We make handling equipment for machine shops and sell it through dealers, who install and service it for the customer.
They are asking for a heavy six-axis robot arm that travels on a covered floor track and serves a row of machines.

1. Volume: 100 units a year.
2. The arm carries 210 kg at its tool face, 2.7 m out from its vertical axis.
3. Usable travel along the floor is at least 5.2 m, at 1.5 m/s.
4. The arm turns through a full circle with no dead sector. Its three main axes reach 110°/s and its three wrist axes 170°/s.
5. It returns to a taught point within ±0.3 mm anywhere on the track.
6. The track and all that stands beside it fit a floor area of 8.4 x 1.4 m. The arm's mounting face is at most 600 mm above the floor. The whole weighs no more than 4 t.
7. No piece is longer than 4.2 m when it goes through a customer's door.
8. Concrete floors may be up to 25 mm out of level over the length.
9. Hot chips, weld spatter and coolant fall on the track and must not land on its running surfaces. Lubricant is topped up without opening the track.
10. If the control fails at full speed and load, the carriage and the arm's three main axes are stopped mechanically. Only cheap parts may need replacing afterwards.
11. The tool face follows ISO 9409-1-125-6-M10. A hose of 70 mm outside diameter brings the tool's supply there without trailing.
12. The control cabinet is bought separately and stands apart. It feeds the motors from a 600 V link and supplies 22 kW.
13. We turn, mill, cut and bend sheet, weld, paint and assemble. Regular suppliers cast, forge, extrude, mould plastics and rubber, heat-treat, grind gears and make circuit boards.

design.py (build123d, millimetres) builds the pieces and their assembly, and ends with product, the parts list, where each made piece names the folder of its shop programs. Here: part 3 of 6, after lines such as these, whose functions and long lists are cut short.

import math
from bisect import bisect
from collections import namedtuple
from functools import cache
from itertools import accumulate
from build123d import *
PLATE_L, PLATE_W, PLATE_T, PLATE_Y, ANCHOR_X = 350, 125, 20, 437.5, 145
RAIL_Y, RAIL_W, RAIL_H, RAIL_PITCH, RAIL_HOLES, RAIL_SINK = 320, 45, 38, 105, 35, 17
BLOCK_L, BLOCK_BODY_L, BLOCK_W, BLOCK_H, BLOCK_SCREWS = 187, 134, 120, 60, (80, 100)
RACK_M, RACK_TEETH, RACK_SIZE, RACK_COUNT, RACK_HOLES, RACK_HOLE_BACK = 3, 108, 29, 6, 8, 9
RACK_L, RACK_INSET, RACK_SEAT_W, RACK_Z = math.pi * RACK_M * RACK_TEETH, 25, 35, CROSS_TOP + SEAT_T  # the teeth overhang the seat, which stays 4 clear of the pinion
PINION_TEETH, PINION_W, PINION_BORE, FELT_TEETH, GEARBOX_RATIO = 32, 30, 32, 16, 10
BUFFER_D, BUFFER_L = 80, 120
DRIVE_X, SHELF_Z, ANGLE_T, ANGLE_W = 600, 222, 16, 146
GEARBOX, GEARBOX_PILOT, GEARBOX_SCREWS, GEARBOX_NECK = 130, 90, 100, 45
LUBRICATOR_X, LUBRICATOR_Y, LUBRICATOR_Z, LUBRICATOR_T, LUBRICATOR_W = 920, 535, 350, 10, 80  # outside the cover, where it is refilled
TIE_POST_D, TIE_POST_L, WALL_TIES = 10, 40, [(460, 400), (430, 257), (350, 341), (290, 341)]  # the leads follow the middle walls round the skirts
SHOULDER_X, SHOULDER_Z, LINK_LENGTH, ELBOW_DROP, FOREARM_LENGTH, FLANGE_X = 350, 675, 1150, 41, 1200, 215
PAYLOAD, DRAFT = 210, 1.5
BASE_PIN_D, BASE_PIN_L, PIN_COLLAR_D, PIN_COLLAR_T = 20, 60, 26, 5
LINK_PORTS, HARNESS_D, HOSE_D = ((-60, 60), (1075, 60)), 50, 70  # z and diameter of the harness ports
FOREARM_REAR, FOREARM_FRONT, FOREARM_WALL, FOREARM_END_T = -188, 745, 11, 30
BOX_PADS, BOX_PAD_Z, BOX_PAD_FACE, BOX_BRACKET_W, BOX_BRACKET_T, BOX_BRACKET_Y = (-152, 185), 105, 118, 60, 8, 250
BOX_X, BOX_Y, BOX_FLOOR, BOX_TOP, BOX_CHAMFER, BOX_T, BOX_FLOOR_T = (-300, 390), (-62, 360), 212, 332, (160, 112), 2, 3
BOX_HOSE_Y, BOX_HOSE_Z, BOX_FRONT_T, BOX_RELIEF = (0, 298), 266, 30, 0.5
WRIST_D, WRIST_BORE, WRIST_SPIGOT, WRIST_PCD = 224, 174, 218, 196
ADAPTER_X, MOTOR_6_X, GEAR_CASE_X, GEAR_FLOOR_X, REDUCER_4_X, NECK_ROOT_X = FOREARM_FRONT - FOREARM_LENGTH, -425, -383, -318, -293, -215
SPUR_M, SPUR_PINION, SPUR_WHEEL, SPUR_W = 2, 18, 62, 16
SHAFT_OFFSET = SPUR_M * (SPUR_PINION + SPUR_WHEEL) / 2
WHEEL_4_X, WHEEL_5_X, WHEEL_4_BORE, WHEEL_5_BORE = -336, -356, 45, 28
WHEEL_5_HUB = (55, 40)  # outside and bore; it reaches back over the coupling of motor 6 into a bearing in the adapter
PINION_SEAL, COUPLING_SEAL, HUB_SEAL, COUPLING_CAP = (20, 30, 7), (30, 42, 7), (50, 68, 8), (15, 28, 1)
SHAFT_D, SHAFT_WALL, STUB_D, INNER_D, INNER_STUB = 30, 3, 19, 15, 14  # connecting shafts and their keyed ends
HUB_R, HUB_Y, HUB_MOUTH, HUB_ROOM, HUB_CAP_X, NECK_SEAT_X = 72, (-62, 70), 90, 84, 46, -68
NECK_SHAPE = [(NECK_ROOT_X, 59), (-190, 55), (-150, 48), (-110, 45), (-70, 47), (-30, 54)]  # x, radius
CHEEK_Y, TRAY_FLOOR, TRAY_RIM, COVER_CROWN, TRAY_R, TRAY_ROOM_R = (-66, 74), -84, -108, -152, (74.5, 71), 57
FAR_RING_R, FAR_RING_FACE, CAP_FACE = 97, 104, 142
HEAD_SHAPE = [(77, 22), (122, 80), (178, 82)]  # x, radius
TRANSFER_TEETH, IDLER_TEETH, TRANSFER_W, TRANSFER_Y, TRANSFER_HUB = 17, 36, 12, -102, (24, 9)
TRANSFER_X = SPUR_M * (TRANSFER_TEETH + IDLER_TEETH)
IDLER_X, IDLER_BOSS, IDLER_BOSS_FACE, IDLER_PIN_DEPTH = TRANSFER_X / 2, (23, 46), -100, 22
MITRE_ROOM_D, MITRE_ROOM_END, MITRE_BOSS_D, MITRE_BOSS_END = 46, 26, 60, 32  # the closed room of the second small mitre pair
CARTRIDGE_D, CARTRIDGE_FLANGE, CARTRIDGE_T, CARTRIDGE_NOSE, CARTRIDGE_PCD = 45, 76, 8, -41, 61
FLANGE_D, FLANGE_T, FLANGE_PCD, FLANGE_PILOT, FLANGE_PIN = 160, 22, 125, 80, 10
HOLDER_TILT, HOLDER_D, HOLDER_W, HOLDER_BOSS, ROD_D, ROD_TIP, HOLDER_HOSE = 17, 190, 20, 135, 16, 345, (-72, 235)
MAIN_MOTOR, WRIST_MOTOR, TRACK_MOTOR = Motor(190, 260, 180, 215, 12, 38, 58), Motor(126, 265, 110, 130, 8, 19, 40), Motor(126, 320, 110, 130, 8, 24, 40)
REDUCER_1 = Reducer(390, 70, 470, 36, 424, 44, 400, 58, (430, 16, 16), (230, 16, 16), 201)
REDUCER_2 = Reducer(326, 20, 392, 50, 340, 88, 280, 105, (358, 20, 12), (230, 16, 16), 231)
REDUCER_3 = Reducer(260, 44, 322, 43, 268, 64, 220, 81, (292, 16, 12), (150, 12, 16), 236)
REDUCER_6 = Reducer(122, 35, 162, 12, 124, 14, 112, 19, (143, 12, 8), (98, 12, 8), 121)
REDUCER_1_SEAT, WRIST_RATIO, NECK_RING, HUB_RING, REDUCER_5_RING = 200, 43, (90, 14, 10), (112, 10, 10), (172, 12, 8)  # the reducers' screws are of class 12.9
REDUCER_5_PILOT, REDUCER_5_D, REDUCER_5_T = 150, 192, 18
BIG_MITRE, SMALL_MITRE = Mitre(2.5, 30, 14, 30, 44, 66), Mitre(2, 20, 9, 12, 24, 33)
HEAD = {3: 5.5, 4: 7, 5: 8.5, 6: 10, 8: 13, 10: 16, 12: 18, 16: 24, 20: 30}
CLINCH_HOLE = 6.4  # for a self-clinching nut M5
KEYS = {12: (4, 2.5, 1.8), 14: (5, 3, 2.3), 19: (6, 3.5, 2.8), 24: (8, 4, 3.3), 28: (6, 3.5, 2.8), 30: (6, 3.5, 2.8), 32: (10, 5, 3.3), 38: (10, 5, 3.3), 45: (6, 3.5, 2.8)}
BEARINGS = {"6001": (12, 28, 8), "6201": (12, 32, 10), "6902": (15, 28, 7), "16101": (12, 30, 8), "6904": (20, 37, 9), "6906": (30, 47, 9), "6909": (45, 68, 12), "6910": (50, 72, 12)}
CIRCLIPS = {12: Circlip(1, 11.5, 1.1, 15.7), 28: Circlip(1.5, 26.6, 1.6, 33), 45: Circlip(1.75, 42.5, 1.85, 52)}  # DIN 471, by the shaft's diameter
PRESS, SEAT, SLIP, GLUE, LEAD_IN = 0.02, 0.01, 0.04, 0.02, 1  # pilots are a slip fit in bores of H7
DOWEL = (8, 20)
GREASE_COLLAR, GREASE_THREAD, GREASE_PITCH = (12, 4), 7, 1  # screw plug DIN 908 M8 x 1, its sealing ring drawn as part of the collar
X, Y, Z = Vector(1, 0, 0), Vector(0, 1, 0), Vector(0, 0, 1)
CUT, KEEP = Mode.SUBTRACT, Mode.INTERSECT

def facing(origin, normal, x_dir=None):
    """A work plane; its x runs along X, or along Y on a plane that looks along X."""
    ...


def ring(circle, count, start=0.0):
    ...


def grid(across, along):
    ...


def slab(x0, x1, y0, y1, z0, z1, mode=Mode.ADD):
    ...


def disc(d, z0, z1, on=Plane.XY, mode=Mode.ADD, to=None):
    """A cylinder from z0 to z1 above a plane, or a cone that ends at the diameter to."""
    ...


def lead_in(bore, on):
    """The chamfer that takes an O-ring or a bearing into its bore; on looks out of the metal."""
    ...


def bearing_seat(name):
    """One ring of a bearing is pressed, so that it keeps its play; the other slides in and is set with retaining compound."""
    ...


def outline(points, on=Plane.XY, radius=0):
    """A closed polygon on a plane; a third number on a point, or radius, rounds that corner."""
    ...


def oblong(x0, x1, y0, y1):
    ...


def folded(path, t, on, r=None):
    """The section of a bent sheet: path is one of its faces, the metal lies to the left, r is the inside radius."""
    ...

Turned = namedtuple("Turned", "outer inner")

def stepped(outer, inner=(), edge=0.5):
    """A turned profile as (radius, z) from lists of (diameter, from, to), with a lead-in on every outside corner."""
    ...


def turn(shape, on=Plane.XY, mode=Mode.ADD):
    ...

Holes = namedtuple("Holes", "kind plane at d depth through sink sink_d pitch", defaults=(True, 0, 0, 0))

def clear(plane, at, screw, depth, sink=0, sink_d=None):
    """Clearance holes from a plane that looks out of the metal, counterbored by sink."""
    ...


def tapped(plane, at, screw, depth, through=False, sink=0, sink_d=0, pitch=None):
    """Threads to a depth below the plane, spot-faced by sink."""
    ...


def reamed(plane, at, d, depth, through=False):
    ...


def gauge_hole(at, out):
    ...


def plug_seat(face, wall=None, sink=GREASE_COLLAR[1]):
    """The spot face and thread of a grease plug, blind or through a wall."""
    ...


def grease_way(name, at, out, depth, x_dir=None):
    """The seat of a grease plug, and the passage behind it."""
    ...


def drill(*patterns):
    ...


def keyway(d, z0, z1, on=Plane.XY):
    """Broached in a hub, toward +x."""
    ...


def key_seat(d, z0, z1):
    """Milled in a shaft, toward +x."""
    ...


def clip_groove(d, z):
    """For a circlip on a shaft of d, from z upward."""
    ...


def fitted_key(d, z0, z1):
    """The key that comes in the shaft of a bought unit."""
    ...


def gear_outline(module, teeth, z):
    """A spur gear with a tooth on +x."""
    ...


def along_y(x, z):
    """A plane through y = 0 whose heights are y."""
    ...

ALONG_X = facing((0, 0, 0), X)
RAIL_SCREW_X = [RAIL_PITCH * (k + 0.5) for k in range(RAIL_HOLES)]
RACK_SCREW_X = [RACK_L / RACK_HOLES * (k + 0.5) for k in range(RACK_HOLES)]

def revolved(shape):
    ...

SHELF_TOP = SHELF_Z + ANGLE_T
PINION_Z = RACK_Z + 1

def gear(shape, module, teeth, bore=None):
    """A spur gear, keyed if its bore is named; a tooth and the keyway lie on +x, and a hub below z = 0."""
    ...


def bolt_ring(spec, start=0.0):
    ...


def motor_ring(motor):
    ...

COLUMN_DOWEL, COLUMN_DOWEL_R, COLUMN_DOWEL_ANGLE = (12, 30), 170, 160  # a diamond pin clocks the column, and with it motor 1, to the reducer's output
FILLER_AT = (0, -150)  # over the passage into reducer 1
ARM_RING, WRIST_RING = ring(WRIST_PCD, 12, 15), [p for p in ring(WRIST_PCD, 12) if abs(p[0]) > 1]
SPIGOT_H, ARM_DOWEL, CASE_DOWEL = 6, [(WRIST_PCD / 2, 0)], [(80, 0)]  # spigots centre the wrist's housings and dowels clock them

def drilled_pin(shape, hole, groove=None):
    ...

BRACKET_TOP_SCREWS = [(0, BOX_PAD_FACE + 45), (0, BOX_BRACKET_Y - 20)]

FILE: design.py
BRACKET_HOLES = {"arm": clear(along_y(0, 0).offset(BOX_PAD_FACE + BOX_BRACKET_T), [(dx, -BOX_PAD_Z) for dx in (-17, 17)], 8, BOX_BRACKET_T),
                 "floor": tapped(Plane.XY.offset(BOX_FLOOR), BRACKET_TOP_SCREWS, 8, BOX_BRACKET_T, True)}


def make_box_bracket():
    with BuildPart() as bracket:
        extrude(folded([(BOX_BRACKET_Y, BOX_FLOOR), (BOX_PAD_FACE, BOX_FLOOR), (BOX_PAD_FACE, BOX_PAD_Z - 18)], BOX_BRACKET_T, Plane.YZ, 10), BOX_BRACKET_W / 2, both=True)
        drill(*BRACKET_HOLES.values())
    return bracket.part


BOX_FLOOR_TOP = BOX_FLOOR + BOX_FLOOR_T
BOX_FRONT_X = BOX_X[1] - BOX_FRONT_T
BOX_PLAN = [(BOX_FRONT_X, BOX_Y[1]), (BOX_X[0] + BOX_CHAMFER[0], BOX_Y[1]), (BOX_X[0], BOX_Y[1] - BOX_CHAMFER[1]), (BOX_X[0], BOX_Y[0] + BOX_CHAMFER[1]), (BOX_X[0] + BOX_CHAMFER[0], BOX_Y[0]), (BOX_FRONT_X, BOX_Y[0])]
HOOD_SCREWS = [(x, BOX_FLOOR + 22) for x in (-100, 110, 320)]
# The hose turns round a shoe, which two springs on rods push to the rear
LOOP_X, LOOP_Y, LOOP_R, RETRACTOR_TRAVEL = -80, sum(BOX_HOSE_Y) / 2, (BOX_HOSE_Y[1] - BOX_HOSE_Y[0]) / 2, 225
RETRACTOR_SPAN, RETRACTOR_END, RETRACTOR_FOOT, SLIDER_L = (LOOP_X - 62, BOX_FRONT_X - 8), 22, 4, 80
RETRACTOR_RODS, RETRACTOR_ROD_D, RETRACTOR_ROD_Z = (LOOP_Y - 45, LOOP_Y + 45), 16, BOX_FLOOR_TOP + 17
SPRING_D, SPRING_WIRE, SPRING_FREE, SPRING_X = 25, 2.2, 480, (LOOP_X + SLIDER_L / 2, RETRACTOR_SPAN[1] - RETRACTOR_END)  # 55 coils: fitted 370, 145 at the end of the travel, 125 solid
RETRACTOR_SCREWS = [(x, LOOP_Y + side * y) for x, y in ((RETRACTOR_SPAN[0] + RETRACTOR_END / 2, 125), (RETRACTOR_SPAN[1] - RETRACTOR_END / 2, 80)) for side in (-1, 1)]
BOX_FLOOR_HOLES = {
    "brackets": clear(Plane.XY.offset(BOX_FLOOR_TOP), [(x, y) for x in BOX_PADS for _, y in BRACKET_TOP_SCREWS], 8, BOX_FLOOR_T),
    "front": clear(facing((0, 0, BOX_FLOOR), -Z), [(BOX_X[1] - BOX_FRONT_T / 2, -y) for y in (75, 225)], 6, BOX_FLOOR_T),
    "retractor": Holes("drill", Plane.XY.offset(BOX_FLOOR_TOP), RETRACTOR_SCREWS, CLINCH_HOLE, BOX_FLOOR_T),
    "right": Holes("drill", facing((0, BOX_Y[0] + BOX_T, 0), -Y), HOOD_SCREWS, CLINCH_HOLE, BOX_FLOOR_T),
    "left": Holes("drill", facing((0, BOX_Y[1] - BOX_T, 0), Y), [(x, -z) for x, z in HOOD_SCREWS], CLINCH_HOLE, BOX_FLOOR_T),
}
HOOD_HOLES = [clear(BOX_FLOOR_HOLES[side].plane.offset(BOX_T), BOX_FLOOR_HOLES[side].at, 5, BOX_T) for side in ("right", "left")]


def make_box_floor():
    y0, y1, x0 = BOX_Y[0] + BOX_T, BOX_Y[1] - BOX_T, BOX_X[0] + BOX_CHAMFER[0] + 6
    with BuildPart() as floor:
        extrude(folded([(y0, BOX_FLOOR + 34), (y0, BOX_FLOOR), (y1, BOX_FLOOR), (y1, BOX_FLOOR + 34)], BOX_FLOOR_T, Plane.YZ.offset(x0)), BOX_FRONT_X - 2 - x0, dir=X)
        tail = [(x0, y0 + 12), (x0, y1 - 12), (BOX_X[0] + 5, y1 - BOX_CHAMFER[1] - 4), (BOX_X[0] + 5, y0 + BOX_CHAMFER[1] + 4)]
        extrude(outline(tail, Plane.XY.offset(BOX_FLOOR)), BOX_FLOOR_T, dir=Z)
        slab(BOX_FRONT_X - 2, BOX_X[1] - 2, y0 + 12, y1 - 12, BOX_FLOOR, BOX_FLOOR_TOP)
        drill(*BOX_FLOOR_HOLES.values())
    return floor.part


def make_box_hood():
    bend, drop, top = 2 * BOX_T, BOX_TOP - BOX_FLOOR, Plane.XY.offset(BOX_TOP)
    corners = [Vector(*p) for p in BOX_PLAN]
    inward = [Z.cross((b - a).normalized()) for a, b in zip(corners, corners[1:])]
    shifts = [inward[0], *((a + b) / (1 + a.dot(b)) for a, b in zip(inward, inward[1:])), inward[-1]]
    flat = [p + s * bend for p, s in zip(corners, shifts)]
    with BuildPart() as hood:
        extrude(outline([(p.X, p.Y) for p in flat], top), BOX_T, dir=-Z)
        for a, b, left in zip(flat, flat[1:], inward):
            across = Plane(a + Z * BOX_TOP, left, (b - a).normalized()).offset(BOX_RELIEF)
            extrude(folded([(1, 0), (-bend, 0), (-bend, -drop)], BOX_T, across), (b - a).length - 2 * BOX_RELIEF, dir=across.z_dir)
        drill(*HOOD_HOLES)
    return hood.part


BOX_FRONT_HOLES = tapped(facing((0, 0, BOX_FLOOR_TOP), -Z), BOX_FLOOR_HOLES["front"].at, 6, 16)


def make_box_front():
    with BuildPart() as front:
        extrude(outline(oblong(*BOX_Y, BOX_FLOOR_TOP, BOX_TOP), Plane.YZ.offset(BOX_FRONT_X), 8), BOX_FRONT_T, dir=X)
        for y in BOX_HOSE_Y:
            disc(HOSE_D + 4, BOX_FRONT_X, BOX_X[1], facing((0, y, BOX_HOSE_Z), X), CUT)
        drill(BOX_FRONT_HOLES)
    return front.part


# ================================================================ wrist drive: turned pieces lie along z, which is the wrist's x
PINION_AT = [(0, SHAFT_OFFSET), (0, -SHAFT_OFFSET)]
RIM_GAP = 0.3  # the faces bear, and the rims round the spigots stand clear
ADAPTER_REAR, ADAPTER_FRONT = ADAPTER_X - SPIGOT_H + RIM_GAP, GEAR_CASE_X + SPIGOT_H
WHEEL_BEARING_X = ADAPTER_FRONT - BEARINGS["6910"][2]
COUPLING_SEAL_X = WHEEL_BEARING_X - 2 - COUPLING_SEAL[2]
ADAPTER_SHAPE = stepped([(WRIST_D, ADAPTER_REAR, GEAR_CASE_X - RIM_GAP), (WRIST_SPIGOT - SLIP, GEAR_CASE_X - RIM_GAP, ADAPTER_FRONT)],
                        [(WRIST_SPIGOT, ADAPTER_REAR, ADAPTER_X), (WRIST_BORE, ADAPTER_X, MOTOR_6_X), (WRIST_MOTOR.pilot, MOTOR_6_X, MOTOR_6_X + 5), (SHAFT_D + 4, MOTOR_6_X + 5, COUPLING_SEAL_X),
                         (COUPLING_SEAL[1], COUPLING_SEAL_X, WHEEL_BEARING_X - 0.5), (bearing_seat("6910"), WHEEL_BEARING_X - 0.5, ADAPTER_FRONT)], 0.8)
PINION_BEARING_X, PINION_SEAL_X = ADAPTER_FRONT - BEARINGS["6904"][2], ADAPTER_FRONT - BEARINGS["6904"][2] - 9
ADAPTER_HOLES = {
    "arm": clear(Plane.XY.offset(ADAPTER_FRONT), ARM_RING, 10, ADAPTER_FRONT - ADAPTER_X, 26),
    "wrist": tapped(Plane.XY.offset(ADAPTER_FRONT), WRIST_RING, 10, 24),
    "motor": tapped(facing((0, 0, MOTOR_6_X), -Z), motor_ring(WRIST_MOTOR), 8, 18),
    "arm dowel": reamed(facing((0, 0, ADAPTER_X), -Z), ARM_DOWEL, DOWEL[0], DOWEL[1] / 2 + 2),
    "case dowel": reamed(Plane.XY.offset(ADAPTER_FRONT), CASE_DOWEL, DOWEL[0], DOWEL[1] / 2 + 2),
}
ADAPTER_POCKETS = [(SHAFT_D + 6, ADAPTER_X, MOTOR_6_X), (22, MOTOR_6_X, PINION_SEAL_X), (PINION_SEAL[1], PINION_SEAL_X, PINION_BEARING_X), (bearing_seat("6904"), PINION_BEARING_X, ADAPTER_FRONT)]


def make_wrist_adapter():
    with BuildPart() as adapter:
        turn(ADAPTER_SHAPE)
        for at in PINION_AT:
            for d, z0, z1 in ADAPTER_POCKETS:
                disc(d, z0, z1, Plane.XY.shift_origin((*at, 0)), CUT)
            lead_in(bearing_seat("6904"), facing((*at, ADAPTER_FRONT), Z))
        drill(*ADAPTER_HOLES.values())
    return adapter.part


GEAR_ROOM, REDUCER_4_PILOT = SPUR_M * (SPUR_WHEEL + 2) + 8, 130
GEAR_CASE_SHAPE = stepped([(WRIST_D, GEAR_CASE_X, REDUCER_4_X)],
                          [(WRIST_SPIGOT, GEAR_CASE_X, ADAPTER_FRONT), (GEAR_ROOM, ADAPTER_FRONT, GEAR_FLOOR_X), (60, GEAR_FLOOR_X, REDUCER_4_X - 6), (REDUCER_4_PILOT, REDUCER_4_X - 6, REDUCER_4_X)], 0.5)
GEAR_CASE_HOLES = {"screws": clear(Plane.XY.offset(REDUCER_4_X), WRIST_RING, 10, REDUCER_4_X - ADAPTER_FRONT),
                   "dowel": reamed(facing((0, 0, ADAPTER_FRONT), -Z), CASE_DOWEL, DOWEL[0], DOWEL[1] / 2 + 2), "gauge": gauge_hole((0, WRIST_D / 2, REDUCER_4_X - 10), Y)}
GEAR_CASE_POCKETS = [(SPUR_M * (SPUR_PINION + 2) + 6, ADAPTER_FRONT, GEAR_FLOOR_X), (bearing_seat("6902"), GEAR_FLOOR_X, GEAR_FLOOR_X + BEARINGS["6902"][2] + 0.5)]
GEAR_CASE_WALL = (WRIST_D - GEAR_CASE_POCKETS[0][0]) / 2 - SHAFT_OFFSET
GREASE_HOLES = [plug_seat(facing((0, side * WRIST_D / 2, ADAPTER_FRONT + 10), Y * side), GEAR_CASE_WALL + 0.5, 1) for side in (1, -1)]  # to fill and to drain, behind the teeth


def make_gear_case():
    with BuildPart() as case:
        turn(GEAR_CASE_SHAPE)
        for at in PINION_AT:
            for d, z0, z1 in GEAR_CASE_POCKETS:
                disc(d, z0, z1, Plane.XY.shift_origin((*at, 0)), CUT)
            lead_in(bearing_seat("6902"), facing((*at, GEAR_FLOOR_X), -Z))
        drill(*GEAR_CASE_HOLES.values(), *GREASE_HOLES)
    return case.part


PINION_TAIL_X, STUB_KEY_L, SHAFT_SLIP, END_PLAY = MOTOR_6_X - 34, 18, 0.03, 0.2


def stub_key(z, d=STUB_D):
    return d, z + 2, z + 2 + STUB_KEY_L


PINION_SEATS = (STUB_D - SHAFT_SLIP, 20 + SEAT, 15 + SEAT)


def pinion_shape(wheel_x):
    teeth = wheel_x - 1, wheel_x + SPUR_W + 1
    return stepped([(PINION_SEATS[0], PINION_TAIL_X, MOTOR_6_X), (PINION_SEATS[1], MOTOR_6_X, ADAPTER_FRONT), (24, ADAPTER_FRONT, teeth[0]), (SPUR_M * (SPUR_PINION + 2), *teeth),
                    (18, teeth[1], GEAR_FLOOR_X), (PINION_SEATS[2], GEAR_FLOOR_X, GEAR_FLOOR_X + BEARINGS["6902"][2])])


def pinion_shaft(wheel_x):
    with BuildPart() as shaft:
        turn(pinion_shape(wheel_x))
        extrude(Face(Wire.make_circle(40, Plane.XY.offset(wheel_x - 1))) - gear_outline(SPUR_M, SPUR_PINION, wheel_x - 1), SPUR_W + 2, dir=Z, mode=CUT)
        key_seat(*stub_key(PINION_TAIL_X))
    return shaft.part


def make_pinion_shaft_4():
    return pinion_shaft(WHEEL_4_X)


def make_pinion_shaft_5():
    return pinion_shaft(WHEEL_5_X)


WHEEL_D, WHEEL_4_RECESS = SPUR_M * (SPUR_WHEEL + 2), 2
WHEEL_4_SHAPE = stepped([(WHEEL_D, 0, SPUR_W)], [(60, 0, WHEEL_4_RECESS), (WHEEL_4_BORE, WHEEL_4_RECESS, SPUR_W)])
WHEEL_5_SEAT = BEARINGS["6910"][0] + SEAT, WHEEL_BEARING_X - WHEEL_5_X, ADAPTER_FRONT - WHEEL_5_X
WHEEL_5_SHAPE = stepped([WHEEL_5_SEAT, (WHEEL_5_HUB[0], WHEEL_5_SEAT[2], 0), (WHEEL_D, 0, SPUR_W)], [(WHEEL_5_HUB[1], WHEEL_5_SEAT[1], 0), (WHEEL_5_BORE, 0, SPUR_W)])
TRANSFER_SHAPE = stepped([(TRANSFER_HUB[0], -TRANSFER_HUB[1], 0), (SPUR_M * (TRANSFER_TEETH + 2), 0, TRANSFER_W)], [(SMALL_MITRE.bore, -TRANSFER_HUB[1], TRANSFER_W)])
IDLER_BEARING = BEARINGS["6201"]
IDLER_SHAPE = stepped([(SPUR_M * (IDLER_TEETH + 2), 0, TRANSFER_W)], [(bearing_seat("6201"), 0, IDLER_BEARING[2]), (27, IDLER_BEARING[2], TRANSFER_W)])
# Circlips: the shaft's diameter, and where the groove starts
WHEEL_4_CLIP = WHEEL_4_BORE, WHEEL_4_X + WHEEL_4_RECESS - CIRCLIPS[WHEEL_4_BORE].wide
WHEEL_5_CLIP = WHEEL_5_BORE, WHEEL_5_X - CIRCLIPS[WHEEL_5_BORE].wide
TRANSFER_CLIP = SMALL_MITRE.bore, TRANSFER_W - TRANSFER_Y
IDLER_CLIP = IDLER_BEARING[0], IDLER_BEARING[2] + 1 - TRANSFER_Y
IDLER_PIN_SEATS, IDLER_PIN_COLLAR = (IDLER_BEARING[0] + 2 * PRESS, IDLER_BEARING[0] - GLUE), 18
IDLER_PIN_SHAPE = stepped([(IDLER_PIN_SEATS[0], -IDLER_BOSS_FACE - IDLER_PIN_DEPTH + 2, -IDLER_BOSS_FACE), (IDLER_PIN_COLLAR, -IDLER_BOSS_FACE, -TRANSFER_Y), (IDLER_PIN_SEATS[1], -TRANSFER_Y, IDLER_CLIP[1] + 3)])


def make_wheel_4():
    return gear(WHEEL_4_SHAPE, SPUR_M, SPUR_WHEEL, WHEEL_4_BORE)


def make_wheel_5():
    return gear(WHEEL_5_SHAPE, SPUR_M, SPUR_WHEEL, WHEEL_5_BORE)


def make_transfer_gear():
    return gear(TRANSFER_SHAPE, SPUR_M, TRANSFER_TEETH, SMALL_MITRE.bore)


def make_idler_gear():
    return gear(IDLER_SHAPE, SPUR_M, IDLER_TEETH)


def make_idler_pin():
    return keyed_shaft(IDLER_PIN_SHAPE, [], IDLER_CLIP)


# A connecting shaft is a tube with a stub welded into each end, so that it doesn't whirl below 5400 rpm; it runs at 4450 at most.
# It is welded between centres and straightened to 0.05
SHAFT_GAP, SLEEVE_L, STUB_L, STUB_COLLAR, STUB_SPIGOT, INNER_STUB_L = 0.8, 58, 26, 12, 25, 22
CONNECTING_X = FOREARM_REAR - FOREARM_LENGTH + WRIST_MOTOR.stub + SHAFT_GAP
CONNECTING_L, TUBE_START = PINION_TAIL_X - SHAFT_GAP - CONNECTING_X, STUB_L + STUB_COLLAR
STUB_SHAPE = stepped([(STUB_D - SHAFT_SLIP, 0, STUB_L), (SHAFT_D, STUB_L, TUBE_START), (SHAFT_D - 2 * SHAFT_WALL - 0.1, TUBE_START, TUBE_START + STUB_SPIGOT)])
STUB_KEY = stub_key(0)
COUPLING_L = SLEEVE_L - STUB_L + INNER_STUB_L
SLEEVE_SHAPE = stepped([(SHAFT_D, 0, SLEEVE_L)], [(STUB_D, 0, SLEEVE_L)])
COUPLING_SHAPE = stepped([(SHAFT_D, 0, COUPLING_L)], [(STUB_D, 0, COUPLING_L - INNER_STUB_L), (INNER_STUB, COUPLING_L - INNER_STUB_L, COUPLING_L)])


def keyed_sleeve(shape, *bores):
    """Each bore has a keyway of its own, the second opposite the first."""
    with BuildPart() as sleeve:
        turn(shape)
        for k, bore in enumerate(bores):
            keyway(bore, 0, shape.outer[-1][1], Plane.XY.rotated((0, 0, 180 * k)))
    return sleeve.part


def make_coupling_sleeve():
    return keyed_sleeve(SLEEVE_SHAPE, STUB_D)


def make_motor_coupling():
    return keyed_sleeve(COUPLING_SHAPE, STUB_D, INNER_STUB)


NECK_BEARINGS_X = (NECK_ROOT_X + 4, NECK_SEAT_X - BEARINGS["6906"][2])
HOLLOW_START_X, HOLLOW_END_X, HOLLOW_D, HOLLOW_BORE, CROSS_D = WHEEL_5_X - 4, -42, 35, 17, 16
BIG_MITRE_SEAT, SMALL_MITRE_SEAT = BIG_MITRE.bore - SHAFT_SLIP, SMALL_MITRE.bore - SHAFT_SLIP
HOLLOW_SEATS, SMALL_SEATS = (WHEEL_5_BORE + PRESS, 30 + SEAT, BIG_MITRE_SEAT), (12 + SEAT, SMALL_MITRE_SEAT)
HOLLOW_SHAPE = stepped([(HOLLOW_SEATS[0], HOLLOW_START_X, WHEEL_5_X + SPUR_W), (BIG_MITRE_SEAT, WHEEL_5_X + SPUR_W, NECK_BEARINGS_X[0]), (HOLLOW_SEATS[1], NECK_BEARINGS_X[0], NECK_BEARINGS_X[0] + 9),
                        (HOLLOW_D, NECK_BEARINGS_X[0] + 9, NECK_BEARINGS_X[1]), (HOLLOW_SEATS[1], NECK_BEARINGS_X[1], NECK_SEAT_X), (BIG_MITRE_SEAT, NECK_SEAT_X, HOLLOW_END_X)],
                       [(HOLLOW_BORE, HOLLOW_START_X, HOLLOW_END_X - 1.5), (24, HOLLOW_END_X - 1.5, HOLLOW_END_X)], edge=0.3)
HOLLOW_KEYS = [(WHEEL_5_BORE, WHEEL_5_X + 1, WHEEL_5_X + 15), (BIG_MITRE.bore, HOLLOW_END_X - 22, HOLLOW_END_X - 4)]
SMALL_MITRE_FRONT = 16
INNER_X = MOTOR_6_X + WRIST_MOTOR.stub + SHAFT_GAP
INNER_SHAPE = stepped([(INNER_STUB - SHAFT_SLIP, INNER_X, INNER_X + INNER_STUB_L), (INNER_D, INNER_X + INNER_STUB_L, HOLLOW_END_X), (SMALL_SEATS[0], HOLLOW_END_X, HOLLOW_END_X + 8),
                       (SMALL_MITRE_SEAT, HOLLOW_END_X + 8, -SMALL_MITRE_FRONT)])
INNER_KEYS = [stub_key(INNER_X, INNER_STUB), (SMALL_MITRE.bore, -SMALL_MITRE_FRONT - 16, -SMALL_MITRE_FRONT - 2)]
CROSS_BEARINGS = (-CARTRIDGE_NOSE, -TRAY_FLOOR + CARTRIDGE_T - 8)  # cartridge and cross shaft lie along -y
CROSS_SHAPE = stepped([(SMALL_MITRE_SEAT, SMALL_MITRE_FRONT, CROSS_BEARINGS[0]), (SMALL_SEATS[0], CROSS_BEARINGS[0], CROSS_BEARINGS[0] + 8), (CROSS_D, CROSS_BEARINGS[0] + 8, CROSS_BEARINGS[1]),
                       (SMALL_SEATS[0], CROSS_BEARINGS[1], TRANSFER_CLIP[1] + 3)])
CROSS_KEYS = [(SMALL_MITRE.bore, SMALL_MITRE_FRONT + 2, SMALL_MITRE_FRONT + 16), (SMALL_MITRE.bore, -TRANSFER_Y - 4, -TRANSFER_Y + TRANSFER_W - 2)]


def keyed_shaft(shape, keys, clip=None):
    with BuildPart() as shaft:
        turn(shape)
        for key in keys:
            key_seat(*key)
        if clip:
            clip_groove(*clip)
    return shaft.part


def make_shaft_tube():
    with BuildPart() as tube:
        with BuildSketch(Plane.XY.offset(TUBE_START)):
            Circle(SHAFT_D / 2)
            Circle(SHAFT_D / 2 - SHAFT_WALL, mode=CUT)
        extrude(amount=CONNECTING_L - 2 * TUBE_START)
    return tube.part


def make_shaft_stub():
    return keyed_shaft(STUB_SHAPE, [STUB_KEY])


def make_hollow_shaft():
    return keyed_shaft(HOLLOW_SHAPE, HOLLOW_KEYS, WHEEL_5_CLIP)


def make_inner_shaft():
    return keyed_shaft(INNER_SHAPE, INNER_KEYS)


def make_cross_shaft():
    return keyed_shaft(CROSS_SHAPE, CROSS_KEYS, TRANSFER_CLIP)


CARTRIDGE_BARREL, CARTRIDGE_STEP = HUB_SEAL[0], BEARINGS["6909"][2] + 1 - CARTRIDGE_NOSE  # the step stays clear of the support bearing, so that reducer 5 alone places the swing frame
CARTRIDGE_SHAPE = stepped([(CARTRIDGE_D - GLUE, -CARTRIDGE_NOSE, CARTRIDGE_STEP), (CARTRIDGE_BARREL - 0.02, CARTRIDGE_STEP, -TRAY_FLOOR), (CARTRIDGE_FLANGE, -TRAY_FLOOR, -TRAY_FLOOR + CARTRIDGE_T)],
                          [(bearing_seat("6001"), CROSS_BEARINGS[0], CROSS_BEARINGS[0] + 8), (23, CROSS_BEARINGS[0] + 8, CROSS_BEARINGS[1] - END_PLAY), (bearing_seat("6001"), CROSS_BEARINGS[1] - END_PLAY, CROSS_BEARINGS[1] + 8)])
CARTRIDGE_HOLES = clear(Plane.XY.offset(-TRAY_FLOOR + CARTRIDGE_T), ring(CARTRIDGE_PCD, 4, 45), 6, CARTRIDGE_T)


def make_bearing_cartridge():
    with BuildPart() as cartridge:
        turn(CARTRIDGE_SHAPE)
        drill(CARTRIDGE_HOLES)
    return cartridge.part


# ================================================================ wrist body, swing frame and flange
AXIS_5 = along_y(0, 0)
NEAR_SIDE = facing((0, 0, 0), -Y)
BODY_HOLES = {"neck": tapped(facing((NECK_ROOT_X, 0, 0), -X), bolt_ring(NECK_RING), 10, 18),
              "hub": tapped(AXIS_5.offset(HUB_Y[1]), bolt_ring(HUB_RING, 18), 10, 17)}
BODY_PORTS = {"gauge 4": gauge_hole((NECK_ROOT_X + 10, 0, NECK_SHAPE[0][1] - 1), Z), "gauge 5": gauge_hole((0, 40, HUB_R), Z),
              **grease_way("filler", (0, -30, HUB_R), Z, HUB_R - 28), **grease_way("drain", (0, -30, -HUB_R), -Z, HUB_R - 28)}
NECK_ROOM, NECK_RELIEF, HUB_ROOM_DEPTH = 41, (53, -190, -90), 42  # the neck is cored wider between its bearing seats


@cache
def body_outside():
    with BuildPart() as outside:
        with BuildSketch(Plane.XY) as neck:
            with BuildLine():
                flank = Spline(*NECK_SHAPE)
                Polyline(flank @ 1, (NECK_SHAPE[-1][0], 0), (NECK_ROOT_X, 0), flank @ 0)
            make_face()
        revolve(neck.sketch, Axis.X)
        disc(2 * HUB_R, *HUB_Y, AXIS_5)
    return outside.part


@cache
def body_room():
    with BuildPart() as room:
        disc(NECK_ROOM, NECK_ROOT_X - 40, 0, ALONG_X)
        disc(*NECK_RELIEF, ALONG_X)
        disc(HUB_ROOM, -BIG_MITRE.back + 14, HUB_R + 40, ALONG_X)
        disc(BIG_MITRE.hub + 8, -BIG_MITRE.back + 2, 0, ALONG_X)
        disc(HUB_ROOM - 5, 0, HUB_Y[1] + 40, AXIS_5)
        disc(60, 0, HUB_Y[0] - 40, AXIS_5)
    return room.part


@cache
def make_wrist_body():
    with BuildPart() as body:
        add(body_outside())
        add(body_room(), mode=CUT)
        disc(bearing_seat("6906"), NECK_ROOT_X, NECK_SEAT_X + 0.3, ALONG_X, CUT)
        disc(BIG_MITRE.hub + 1, NECK_SEAT_X, -40, ALONG_X, CUT)
        disc(HUB_MOUTH, HUB_CAP_X, HUB_R + 1, ALONG_X, CUT)
        disc(HUB_ROOM, HUB_Y[1] - HUB_ROOM_DEPTH, HUB_Y[1], AXIS_5, CUT)
        disc(bearing_seat("6909"), HUB_Y[0], CARTRIDGE_NOSE, AXIS_5, CUT)
        lead_in(bearing_seat("6906"), BODY_HOLES["neck"].plane)
        lead_in(bearing_seat("6909"), NEAR_SIDE.offset(-HUB_Y[0]))
        drill(*BODY_HOLES.values(), *BODY_PORTS.values())
    return body.part


HEAD_FACE = HEAD_SHAPE[-1][0]
COVER_SCREWS = [(-68, 0), (-8, 67), (-8, -67), (TRANSFER_X + 16, 63), (TRANSFER_X + 16, -63)]

SWING_HOLES = {
    "cartridges": tapped(NEAR_SIDE.offset(-TRAY_FLOOR), [(x + u, v) for x in (0, TRANSFER_X) for u, v in CARTRIDGE_HOLES.at], 6, 11),
    "cover": tapped(NEAR_SIDE.offset(-TRAY_RIM), COVER_SCREWS, 5, 12),
    "reducer 5": tapped(AXIS_5.offset(FAR_RING_FACE), bolt_ring(REDUCER_5_RING, 15), 8, 18),
    "reducer 6": tapped(ALONG_X.offset(HEAD_FACE), bolt_ring(REDUCER_6.case_ring, 15), 8, 18),
    "idler": reamed(NEAR_SIDE.offset(-IDLER_BOSS_FACE), [(IDLER_X, 0)], IDLER_BEARING[0], IDLER_PIN_DEPTH),
}
HEAD_PORT_X, HEAD_PORT_R, TRAY_PORT_Y, TRAY_PORT_R = 132, 81, -96, 73.5
SWING_PORTS = {"gauge 5": gauge_hole((0, 89, FAR_RING_R + 1), Z), "gauge 6": gauge_hole((160, 0, HEAD_SHAPE[-1][1]), Z),
               **grease_way("filler", (HEAD_PORT_X, 0, HEAD_PORT_R), Z, HEAD_PORT_R - 23), **grease_way("drain", (HEAD_PORT_X, 0, -HEAD_PORT_R), -Z, HEAD_PORT_R - 23),
               **{f"tray {name} plug": plug_seat(facing((IDLER_X, TRAY_PORT_Y, side * TRAY_PORT_R), Z * side), TRAY_PORT_R - TRAY_ROOM_R + 1) for name, side in (("filler", 1), ("drain", -1))}}


def idler_boss(y):
    return outline(oblong(IDLER_X - IDLER_BOSS[0] / 2, IDLER_X + IDLER_BOSS[0] / 2, -IDLER_BOSS[1] / 2, IDLER_BOSS[1] / 2), NEAR_SIDE.offset(-y), 10)


def oval(rear_r, front_r, on, front_x=TRANSFER_X):
    """The outline round two circles, on axis 5 and ahead of it."""
    slant = math.asin((rear_r - front_r) / front_x)
    rear, front = (Vector(x + r * math.sin(slant), r * math.cos(slant)) for x, r in ((0, rear_r), (front_x, front_r)))
    low = lambda p: Vector(p.X, -p.Y)
    return on * Face(Wire([Edge.make_three_point_arc(rear, (-rear_r, 0), low(rear)), Edge.make_line(low(rear), low(front)), Edge.make_three_point_arc(low(front), (front_x + front_r, 0), front), Edge.make_line(front, rear)]))


@cache
def swing_outside():
    with BuildPart() as outside:
        turn(Turned([(r, x) for x, r in HEAD_SHAPE], ()), ALONG_X)
        loft([oval(TRAY_R[0] + 1.5, TRAY_R[1] + 0.5, NEAR_SIDE.offset(-CHEEK_Y[0])), oval(TRAY_R[0], TRAY_R[1] - 1, NEAR_SIDE.offset(-TRAY_RIM))])
        loft([oval(FAR_RING_R + 1, 56, AXIS_5.offset(CHEEK_Y[1]), 118), oval(FAR_RING_R, 40, AXIS_5.offset(FAR_RING_FACE), 100)])
        web = [(92, -30, 8), (92, 30, 8), (122, 54, 8), (168, 48, 8), (168, -48, 8), (122, -54, 8)]
        extrude(outline(web, AXIS_5.offset(CHEEK_Y[0] - 2)), CHEEK_Y[1] - CHEEK_Y[0] + 4)
        loft([oval(TRAY_ROOM_R - 1, TRAY_ROOM_R - 1.01, NEAR_SIDE.offset(-TRAY_FLOOR)), oval(TRAY_ROOM_R, TRAY_ROOM_R - 0.01, NEAR_SIDE.offset(-TRAY_RIM))], mode=CUT)
        extrude(idler_boss(TRAY_FLOOR), TRAY_FLOOR - IDLER_BOSS_FACE, taper=DRAFT)
        disc(MITRE_BOSS_D, CHEEK_Y[0] - 2, MITRE_BOSS_END, along_y(TRANSFER_X, 0))
    return outside.part


@cache
def make_swing_frame():
    with BuildPart() as frame:
        add(swing_outside())
        for x, depth in ((0, CHEEK_Y[0]), (TRANSFER_X, 1 - CARTRIDGE_STEP)):
            disc(CARTRIDGE_BARREL, TRAY_FLOOR, depth, along_y(x, 0), CUT)
        disc(MITRE_ROOM_D, TRAY_FLOOR, MITRE_ROOM_END, along_y(TRANSFER_X, 0), CUT)
        disc(REDUCER_6.pilot, HEAD_FACE - REDUCER_6.back - 1, HEAD_FACE, ALONG_X, CUT)
        disc(48, TRANSFER_X, HEAD_FACE, ALONG_X, CUT)
        disc(REDUCER_5_PILOT, CHEEK_Y[1], FAR_RING_FACE, AXIS_5, CUT)
        lead_in(REDUCER_5_PILOT, SWING_HOLES["reducer 5"].plane)
        lead_in(REDUCER_6.pilot, SWING_HOLES["reducer 6"].plane)
        drill(*SWING_HOLES.values(), *SWING_PORTS.values())
    return frame.part


COVER_WALL = 5
SIDE_COVER_HOLES = clear(NEAR_SIDE.offset(-COVER_CROWN), COVER_SCREWS, 5, TRAY_RIM - COVER_CROWN, TRAY_RIM - COVER_CROWN - 7, 15)


def cover_dome(rows):
    return Solid.make_loft([oval(rear, front, NEAR_SIDE.offset(-TRAY_RIM + rise), x).outer_wire() for rise, rear, front, x in rows])


def side_cover_outside():
    (rear, front), high = TRAY_R, TRAY_RIM - COVER_CROWN
    return cover_dome([(0, rear, front - 1, TRANSFER_X), (0.3 * high, rear - 3, front - 4, TRANSFER_X), (0.58 * high, rear - 10, front - 14, TRANSFER_X - 4),
                       (0.8 * high, rear - 22, front - 30, TRANSFER_X - 14), (0.94 * high, rear - 38, front - 47, TRANSFER_X - 28), (high, rear - 56, front - 61, TRANSFER_X - 48)])


def side_cover_room():
    """A boss at each screw keeps a full wall round its counterbore."""
    r, high, boss = TRAY_ROOM_R, TRAY_RIM - COVER_CROWN, SIDE_COVER_HOLES.sink_d + 2 * COVER_WALL
    with BuildPart() as room:
        add(cover_dome([(-3, r + 0.3, r, TRANSFER_X), (0.25 * high, r - 0.5, r - 1, TRANSFER_X), (0.5 * high, r - 4, r - 9, TRANSFER_X - 4),
                        (0.7 * high, r - 13, r - 23, TRANSFER_X - 14), (high - COVER_WALL - 2, r - 32, r - 41, TRANSFER_X - 34)]))
        for x, z in COVER_SCREWS:
            disc(boss, TRAY_RIM + 4, COVER_CROWN, along_y(x, z), CUT, boss + 3)
    return room.part


def make_side_cover():
    with BuildPart() as cover:
        add(side_cover_outside())
        add(side_cover_room(), mode=CUT)
        drill(SIDE_COVER_HOLES)
    return cover.part


CAP_Y = FAR_RING_FACE + REDUCER_5_T
CAP_SHAPE = Turned([(REDUCER_5_D / 2, CAP_Y), (REDUCER_5_D / 2, CAP_Y + 5), (REDUCER_5_D / 2 - 1, CAP_Y + 6), (77, CAP_Y + 6), (70, CAP_FACE)], [(70, CAP_Y), (70, CAP_Y + 3), (64, CAP_FACE - 5), (0, CAP_FACE - 5), (0, CAP_FACE)])
CAP_HOLES = clear(Plane.XY.offset(CAP_Y + 6), bolt_ring(REDUCER_5_RING, 15), 8, 6)


def make_reducer_cap():
    with BuildPart() as cap:
        turn(CAP_SHAPE)
        drill(CAP_HOLES)
    return cap.part


FLANGE_BACK, OUTPUT_6_X = FLANGE_X - FLANGE_T, HEAD_FACE + REDUCER_6.face
FLANGE_SHAPE = stepped([(FLANGE_D, FLANGE_BACK, FLANGE_X)], [(REDUCER_6.output, FLANGE_BACK, OUTPUT_6_X), (40, OUTPUT_6_X, FLANGE_X - 8), (FLANGE_PILOT, FLANGE_X - 8, FLANGE_X)], 0.8)
FLANGE_HOLES = {"reducer": clear(Plane.XY.offset(FLANGE_X), bolt_ring(REDUCER_6.output_ring, 15), 8, FLANGE_T, 8.5),
                "tool": tapped(Plane.XY.offset(FLANGE_X), ring(FLANGE_PCD, 6, 120), 10, FLANGE_T, True),
                "pin": reamed(Plane.XY.offset(FLANGE_X), [(0, FLANGE_PCD / 2)], FLANGE_PIN, 10)}


def make_tool_flange():
    with BuildPart() as flange:
        turn(FLANGE_SHAPE)
        drill(*FLANGE_HOLES.values())
    return flange.part


HOLDER_X, HOLDER_EAR, HOLDER_SLIT, ROD_STUB, ROD_STUB_L, ROD_SCREW_Y = FLANGE_BACK + 1, 120, 3, 12, 38, 26
HOLDER_MID = HOLDER_X + HOLDER_W / 2
HOLDER_HOLES = {"rod": reamed(facing((0, HOLDER_BOSS, HOLDER_W / 2), Y), [(0, 0)], ROD_STUB, ROD_STUB_L + 2),
                "rod screw": clear(facing((0, HOLDER_BOSS - ROD_SCREW_Y, 0), -Z), [(0, 0)], 5, 6),
                "screw": clear(facing((HOLDER_EAR - 12, 16, HOLDER_W / 2), Y), [(0, 0)], 8, 16 - HOLDER_SLIT / 2),
                "thread": tapped(facing((HOLDER_EAR - 12, -HOLDER_SLIT / 2, HOLDER_W / 2), Y), [(0, 0)], 8, 16 - HOLDER_SLIT / 2, True)}


def make_holder_ring():
    with BuildPart() as holder:
        with BuildSketch() as plan:
            Circle(HOLDER_D / 2)
            with Locations((0, HOLDER_BOSS / 2)):
                RectangleRounded(40, HOLDER_BOSS, 5)
            with Locations((HOLDER_EAR / 2, 0)):
                RectangleRounded(HOLDER_EAR, 32, 4)
            fillet([v for v in plan.vertices() if abs(math.hypot(v.X, v.Y) - HOLDER_D / 2) < 0.01 and min(v.X + 21, v.Y + 17) > 0], 7)
            Circle(FLANGE_D / 2, mode=CUT)
            with Locations((HOLDER_EAR, 0)):
                Rectangle(HOLDER_EAR, HOLDER_SLIT, mode=CUT)
        extrude(amount=HOLDER_W)
        drill(*HOLDER_HOLES.values())
    return holder.part


ROD_SHAPE = stepped([(ROD_STUB - SHAFT_SLIP, 0, ROD_STUB_L), (ROD_D, ROD_STUB_L, ROD_TIP - HOLDER_BOSS + ROD_STUB_L)], edge=1)
ROD_HOLE = tapped(facing((0, ROD_STUB / 2, ROD_STUB_L - ROD_SCREW_Y), Y), [(0, 0)], 5, ROD_STUB, True)


def make_holder_rod():
    return drilled_pin(ROD_SHAPE, ROD_HOLE)


# ================================================================ bought parts
def socket(across, top, depth):
    extrude(outline(ring(across / math.cos(math.pi / 6), 6), Plane.XY.offset(top)), depth, dir=-Z, mode=CUT)


@cache
def cap_screw(d, length):
    with BuildPart() as screw:
        turn(stepped([(d, -length, 0), (HEAD[d], 0, d)], edge=0.06 * d))
        socket(round(0.8 * d), d, 0.55 * d)
    return screw.part


@cache
def button_screw(d, length):
    with BuildPart() as screw:
        turn(Turned([(d / 2, -length), (d / 2, 0), (0.875 * d, 0), (0.875 * d, 0.1 * d), (0.7 * d, 0.36 * d), (0.4 * d, 0.55 * d)], ()))
        socket(0.6 * d, 0.55 * d, 0.35 * d)
    return screw.part


@cache
def flat_screw(d, length):
    with BuildPart() as screw:
        turn(Turned([(d / 2, -length), (d / 2, -0.62 * d), (1.12 * d, 0)], ()))
        socket(0.62 * d, 0, 0.4 * d)
    return screw.part


def make_grease_plug():
    collar, high = GREASE_COLLAR
    with BuildPart() as plug:
        turn(stepped([(8, -GREASE_THREAD, 0), (collar, 0, high)], edge=0.4))
        socket(4, high, 4)
    return plug.part


def make_grease_nipple():
    return revolved(stepped([(8, -GREASE_THREAD, 0), (10, 0, 4), (4.5, 4, 7), (6.5, 7, 10.5)], edge=0.4))


def make_line_fitting():
    """Holds the end of a grease tube."""
    collar, high = GREASE_COLLAR
    with BuildPart() as fitting:
        extrude(outline(ring(collar, 6)), high, dir=Z)
        disc(8, 0, -GREASE_THREAD)
    return fitting.part


def dog_screw(d, length):
    """From its point toward +z."""
    with BuildPart() as screw:
        turn(stepped([(5.5, 0, d / 2), (d, d / 2, length)], edge=0))
        socket(d / 2, length, 0.4 * d)
    return screw.part


def dowel(d, length):
    return revolved(stepped([(d, 0, length)], edge=0.1 * d))


@cache
def hex_bolt(d, length):
    with BuildPart() as bolt:
        extrude(outline(ring(1.5 * d / math.cos(math.pi / 6), 6)), 0.625 * d, dir=Z)
        disc(d, 0, -length)
    return bolt.part


@cache
def hex_nut(d, high):
    with BuildPart() as nut:
        extrude(outline(ring(1.5 * d / math.cos(math.pi / 6), 6)), high, dir=Z)
        disc(d, 0, high, mode=CUT)
    return nut.part


@cache
def plain_ring(bore, outside, width):
    return revolved(Turned([(outside / 2, 0), (outside / 2, width)], [(bore / 2, 0), (bore / 2, width)]))


@cache
def circlip(d):
    """DIN 471, seated in its groove; its lugs are left out."""
    clip = CIRCLIPS[d]
    with BuildPart() as clip_ring:
        with BuildSketch(Plane.XY.offset((clip.wide - clip.thick) / 2)):
            Circle(clip.outside / 2)
            Circle(clip.groove / 2, mode=CUT)
            with Locations((-d / 2, 0)):
                Rectangle(d, 0.1 * d, mode=CUT)
        extrude(amount=clip.thick)
    return clip_ring.part


def diamond_head(d, z, length):
    """Relieves a pin along x, so that it only clocks what a pilot or another pin centres."""
    land, flat, past = 0.1 * d, 0.35 * d, d / 2 + 0.5
    for side in (-1, 1):
        extrude(outline([(side * x, y) for x, y in ((land, past), (flat, 0), (land, -past), (past, -past), (past, past))], Plane.XY.offset(z)), length, dir=Z, mode=CUT)


def make_column_dowel():
    """Its round half is pressed into the column."""
    d, half = COLUMN_DOWEL[0], COLUMN_DOWEL[1] / 2
    with BuildPart() as pin:
        turn(stepped([(d + PRESS, -half, 0), (d - SLIP / 2, 0, half)], edge=1))
        diamond_head(d, 0, half)
    return pin.part


def locating_pin(diamond):
    """Its collar lies in the deck, under the base."""
    half = BASE_PIN_L / 2
    with BuildPart() as pin:
        turn(stepped([(BASE_PIN_D + PRESS, -half, 0), (PIN_COLLAR_D, 0, PIN_COLLAR_T), (BASE_PIN_D - SLIP, PIN_COLLAR_T, half)], edge=1))
        if diamond:
            diamond_head(BASE_PIN_D, PIN_COLLAR_T, half)
    return pin.part


@cache
def anchor(d):
    """Stud, washer and nut of a floor anchor; the part in the concrete is left out."""
    with BuildPart() as stud:
        disc(d, -PLATE_T, 1.4 * d)
        disc(1.85 * d, 0, 0.15 * d)
        extrude(outline(ring(1.5 * d / math.cos(math.pi / 6), 6), Plane.XY.offset(0.15 * d)), 0.85 * d, dir=Z)
    return stud.part


@cache
def o_ring(bore, cord):
    with BuildPart() as seal:
        Torus((bore + cord) / 2, cord / 2)
    return seal.part


@cache
def bearing_ring(name, outer):
    bore, outside, width = BEARINGS[name]
    race = bore + 0.32 * (outside - bore)
    return plain_ring(race + 0.1, outside, width) if outer else plain_ring(bore, race, width)


def roller_ring(sizes, outer):
    """About its middle; the inner ring is the wider."""
    bore, outside, *widths = sizes
    race, half = bore + 0.4 * (outside - bore), widths[not outer] / 2
    return revolved(stepped([(outside if outer else race, -half, half)], [(race + 0.1 if outer else bore, -half, half)], 0))


@cache
def parallel_key(width, length):
    with BuildPart() as key:
        with BuildSketch(Plane((0, 0, 0), Z, X)):
            SlotOverall(length, width)
        extrude(amount=width)
    return key.part


def key_place(d, z0, z1):
    return Pos(d / 2 - KEYS[d][1], 0, (z0 + z1) / 2)


def key_for(d, z0, z1):
    return parallel_key(KEYS[d][0], z1 - z0)


def rail_section(gap=0.0):
    w, h = RAIL_W / 2 + gap, RAIL_H + gap
    half = [(w, 0), (w, 11), (w - 5, 16), (w - 5, 22), (w, 27), (w, h - 4), (w - 4, h)]
    return outline(half + [(-y, z) for y, z in half[::-1]], Plane.YZ)


BLOCK_HOLES = tapped(Plane.XY.offset(BLOCK_H), grid(*BLOCK_SCREWS), 12, 18, True)


def rail_holes(count):
    return clear(Plane.XY.offset(RAIL_H), [(x, 0) for x in RAIL_SCREW_X[:count]], 12, RAIL_H, RAIL_SINK)


def rail(count):
    with BuildPart() as length:
        extrude(rail_section(), RAIL_PITCH * count, dir=X)
        drill(rail_holes(count))
    return length.part


def make_guide_block():
    with BuildPart() as block:
        slab(-BLOCK_L / 2, BLOCK_L / 2, -43, 43, 9.5, BLOCK_H - 2)
        slab(-BLOCK_BODY_L / 2, BLOCK_BODY_L / 2, -BLOCK_W / 2, BLOCK_W / 2, BLOCK_H - 18, BLOCK_H)
        extrude(rail_section(0.05), BLOCK_L, both=True, mode=CUT)
        drill(BLOCK_HOLES)
    return block.part


RACK_HOLE = clear(Plane.XY.offset(RACK_SIZE), [(k * RACK_L + x, 0) for k in range(RACK_COUNT) for x in RACK_SCREW_X], 8, RACK_SIZE, 9)


def make_rack():
    pitch, line, slope = math.pi * RACK_M, RACK_HOLE_BACK - RACK_SIZE + RACK_M, math.tan(math.radians(20))
    tip, root = pitch / 4 - RACK_M * slope, pitch / 4 + 1.25 * RACK_M * slope
    teeth = [((k + 0.5) * pitch + dx, y) for k in range(RACK_COUNT * RACK_TEETH) for dx, y in ((-root, line + 1.25 * RACK_M), (-tip, line - RACK_M), (tip, line - RACK_M), (root, line + 1.25 * RACK_M))]
    with BuildPart() as rack:
        extrude(outline([(0, RACK_HOLE_BACK), (0, teeth[0][1]), *teeth, (RACK_COUNT * RACK_L, teeth[0][1]), (RACK_COUNT * RACK_L, RACK_HOLE_BACK)]), RACK_SIZE, dir=Z)
        drill(RACK_HOLE)
    return rack.part


def make_buffer():
    with BuildPart() as buffer:
        turn(Turned([(6, -18), (6, 0), (BUFFER_D / 2, 0), (BUFFER_D / 2, BUFFER_L, 8)], ()))
    return buffer.part


def crush_buffer(b):
    return revolved(Turned([(b.screw / 2, -b.stud), (b.screw / 2, 0), (b.d / 2, 0), (b.d / 2, b.length, b.edge)], ()))


def make_tie_post():
    with BuildPart() as post:
        extrude(outline(ring(TIE_POST_D / math.cos(math.pi / 6), 6)), TIE_POST_L, dir=Z)
        disc(6, 0, -8)
    return post.part


def make_sensor():
    with BuildPart() as sensor:
        disc(18, -14, 46)
        disc(12, 46, 60)
        extrude(outline(ring(27, 6), Plane.XY.offset(ANGLE_T)), 4, dir=Z)
    return sensor.part


def make_lubricator():
    return revolved(Turned([(8, -LUBRICATOR_T), (8, 0), (34, 0), (34, 40), (31, 42), (31, 120, 8)], ()))


FELT_W = 24


def make_felt_pinion():
    with BuildPart() as felt:
        extrude(gear_outline(RACK_M, FELT_TEETH, 0), FELT_W, dir=Z)
        disc(12.1, 0, FELT_W, mode=CUT)
    return felt.part


def make_felt_axle():
    return revolved(stepped([(20, -4.2, -0.2), (12, -0.2, FELT_W + 0.2), (20, FELT_W + 0.2, SHELF_Z - PINION_Z - 3), (8, SHELF_Z - PINION_Z - 3, SHELF_Z - PINION_Z + 9)]))


# ---------------------------------------------------------------- servo motors: flange at z = 0, shaft toward +z
MOTOR_SOCKETS, SOCKET_Z = ((-18, 26), (18, 20)), 58  # power and resolver: y and diameter; from the rear


def motor_flange_t(m):
    return 1.5 * m.screw


def motor_holes(m):
    return clear(facing((0, 0, -motor_flange_t(m)), -Z), motor_ring(m), m.screw, motor_flange_t(m))


def motor_rooms(m):
    """Diameter and ends of the rooms for rotor, brake and resolver."""
    return (0.55 * m.size, 90 - m.length, -28), (0.7 * m.size, 42 - m.length, 84 - m.length), (52, 8 - m.length, 34 - m.length)


@cache
def motor_case(m):
    half, notch = m.size / 2, m.circle / 2 * math.sqrt(0.5) - HEAD[m.screw] / 2 - 2
    corner = [(half, notch - 4), (half - 4, notch), (notch, notch), (notch, half - 4), (notch - 4, half)]
    with BuildPart() as case:
        extrude(outline(oblong(-half, half, -half, half), radius=half * 0.36), -motor_flange_t(m))
        extrude(outline([tuple(Vector(*p).rotate(Axis.Z, a))[:2] for a in (0, 90, 180, 270) for p in corner]), 32 - m.length)
        turn(Turned([(0.29 * m.size, -m.length, 6), (0.3 * m.size, 32 - m.length)], ()))
        disc(m.pilot - SLIP, 0, 4)
        for y, d in MOTOR_SOCKETS:
            disc(d, half - 1, half + 16, facing((0, y, SOCKET_Z - m.length), X))
        for d, z0, z1 in motor_rooms(m):
            disc(d, z0, z1, mode=CUT)
        disc(m.shaft + 0.06, 20 - m.length, 4, mode=CUT)
        drill(motor_holes(m))
    return case.part


@cache
def motor_rotor(m):
    d, z0, z1 = motor_rooms(m)[0]
    with BuildPart() as rotor:
        turn(stepped([(m.shaft, 12 - m.length, z0 + 0.3), (d - 2, z0 + 0.3, z1 - 0.3), (m.shaft - 0.01, z1 - 0.3, m.stub)]))
        fitted_key(m.shaft, 8, m.stub - 4)
    return rotor.part


def motor_brake(m):
    d, z0, z1 = motor_rooms(m)[1]
    return plain_ring(m.shaft + 0.5, d, z1 - z0)


def motor_resolver(m):
    d, z0, z1 = motor_rooms(m)[2]
    return plain_ring(m.shaft + 0.5, d, z1 - z0)


# ---------------------------------------------------------------- gearbox of the track: output along -z, motor toward +x
GEARBOX_MOTOR = facing((GEARBOX / 2 + GEARBOX_NECK, 0, GEARBOX / 2), -X, -Y)
GEARBOX_HOLES = [tapped(facing((0, 0, 0), -Z), grid(GEARBOX_SCREWS, GEARBOX_SCREWS), 8, 16), tapped(facing(GEARBOX_MOTOR.origin, X), motor_ring(TRACK_MOTOR), 8, 18)]
SHAFT_END = PINION_Z - SHELF_TOP + 1
GEARBOX_SHAFT_HOLE = tapped(facing((0, 0, SHAFT_END), -Z), [(0, 0)], 10, 20)


def make_gearbox():
    half = TRACK_MOTOR.size / 2
    with BuildPart() as box:
        extrude(outline(oblong(-GEARBOX / 2, GEARBOX / 2, -GEARBOX / 2, GEARBOX / 2), radius=8), GEARBOX, dir=Z)
        extrude(outline(oblong(-half, half, -half, half), GEARBOX_MOTOR, 14), GEARBOX_NECK + 5, dir=-X)
        disc(GEARBOX_PILOT - SLIP, 0, -10)
        disc(45.06, -10, 110, mode=CUT)
        disc(70, 20, 40, mode=CUT)
        disc(TRACK_MOTOR.pilot, 0, 5, GEARBOX_MOTOR, CUT)
        disc(44.06, 0, 86, GEARBOX_MOTOR, CUT)
        drill(*GEARBOX_HOLES)
    return box.part


def make_gearbox_shaft():
    with BuildPart() as shaft:
        turn(stepped([(PINION_BORE, SHAFT_END, SHAFT_END + PINION_W - 1), (45, SHAFT_END + PINION_W - 1, 20.2), (69, 20.2, 39.8), (45, 39.8, 109)]))
        fitted_key(PINION_BORE, SHAFT_END + 2, SHAFT_END + PINION_W - 3)
        drill(GEARBOX_SHAFT_HOLE)
    return shaft.part


@cache
def input_gear(m, socket_d, shank_d, length):
    """The input of a reducer, keyed on its motor's shaft; z from the motor's flange."""
    with BuildPart() as gear:
        turn(Turned([(socket_d / 2, 6), (socket_d / 2, m.stub + 6), (shank_d / 2, m.stub + 12), (shank_d / 2, length)], ()))
        disc(m.shaft + 0.02, 6, m.stub + END_PLAY, mode=CUT)
        keyway(m.shaft, 6, m.stub + END_PLAY)
    return gear.part


# ---------------------------------------------------------------- cycloidal reducers with their own main bearings
def reducer_case_holes(r):
    """A1 and A2 are screwed from behind their seat, A3 and A6 from the output's side."""
    if r in (REDUCER_1, REDUCER_2):
        return tapped(facing((0, 0, 0), -Z), bolt_ring(r.case_ring), r.case_ring[2], r.thick - 12)
    return clear(Plane.XY.offset(r.thick), bolt_ring(r.case_ring, 15 * (r is REDUCER_6)), r.case_ring[2], r.thick, r.case_ring[2] + 0.5 if r is REDUCER_3 else 7)


def reducer_output_holes(r):
    if r is REDUCER_6:
        return tapped(Plane.XY.offset(r.face), bolt_ring(r.output_ring, 15), 8, 14)
    return clear(facing((0, 0, -r.back), -Z), bolt_ring(r.output_ring), 16, r.back + r.face, r.back + r.face - 108)


def reducer_ports(r):
    """Filler and drain in the flanges of A2 and A3, between the screws; A1 is filled through the column and drains from its output."""
    if r is REDUCER_1:
        return {**grease_way("drain", (-FILLER_AT[0], -FILLER_AT[1], -r.back), -Z, 30), "filler way": Holes("drill", Plane.XY.offset(r.face), [FILLER_AT], 5, 30, False)}
    ways = {name: X.rotate(Axis.Z, side * (90 - 180 / r.case_ring[1])) for name, side in (("filler", 1), ("drain", -1))}
    return {key: h for name, out in ways.items() for key, h in grease_way(name, out * r.flange / 2 + Z * r.thick / 2, out, (r.flange - r.output) / 2 - 5, Z).items()}


def seal_groove(pilot, z):
    turn(Turned([(pilot / 2 + 1, z - 2), (pilot / 2 + 1, z + 2)], [(pilot / 2 - 2.4, z - 2), (pilot / 2 - 2.4, z + 2)]), mode=CUT)


@cache
def reducer_case(r):
    body = min(r.output, r.pilot - 22)
    with BuildPart() as case:
        turn(stepped([(r.pilot - SLIP, -r.back, 0), (r.flange, 0, r.thick), (r.collar, r.thick, r.front)], [(body + 0.06, -r.back, 6 - r.back), (body + 10.06, 6 - r.back, r.front - 12), (r.output + 0.06, r.front - 12, r.front)], 1))
        seal_groove(r.pilot, -10)
        drill(reducer_case_holes(r), *(reducer_ports(r).values() if r in (REDUCER_2, REDUCER_3) else ()))
    return case.part
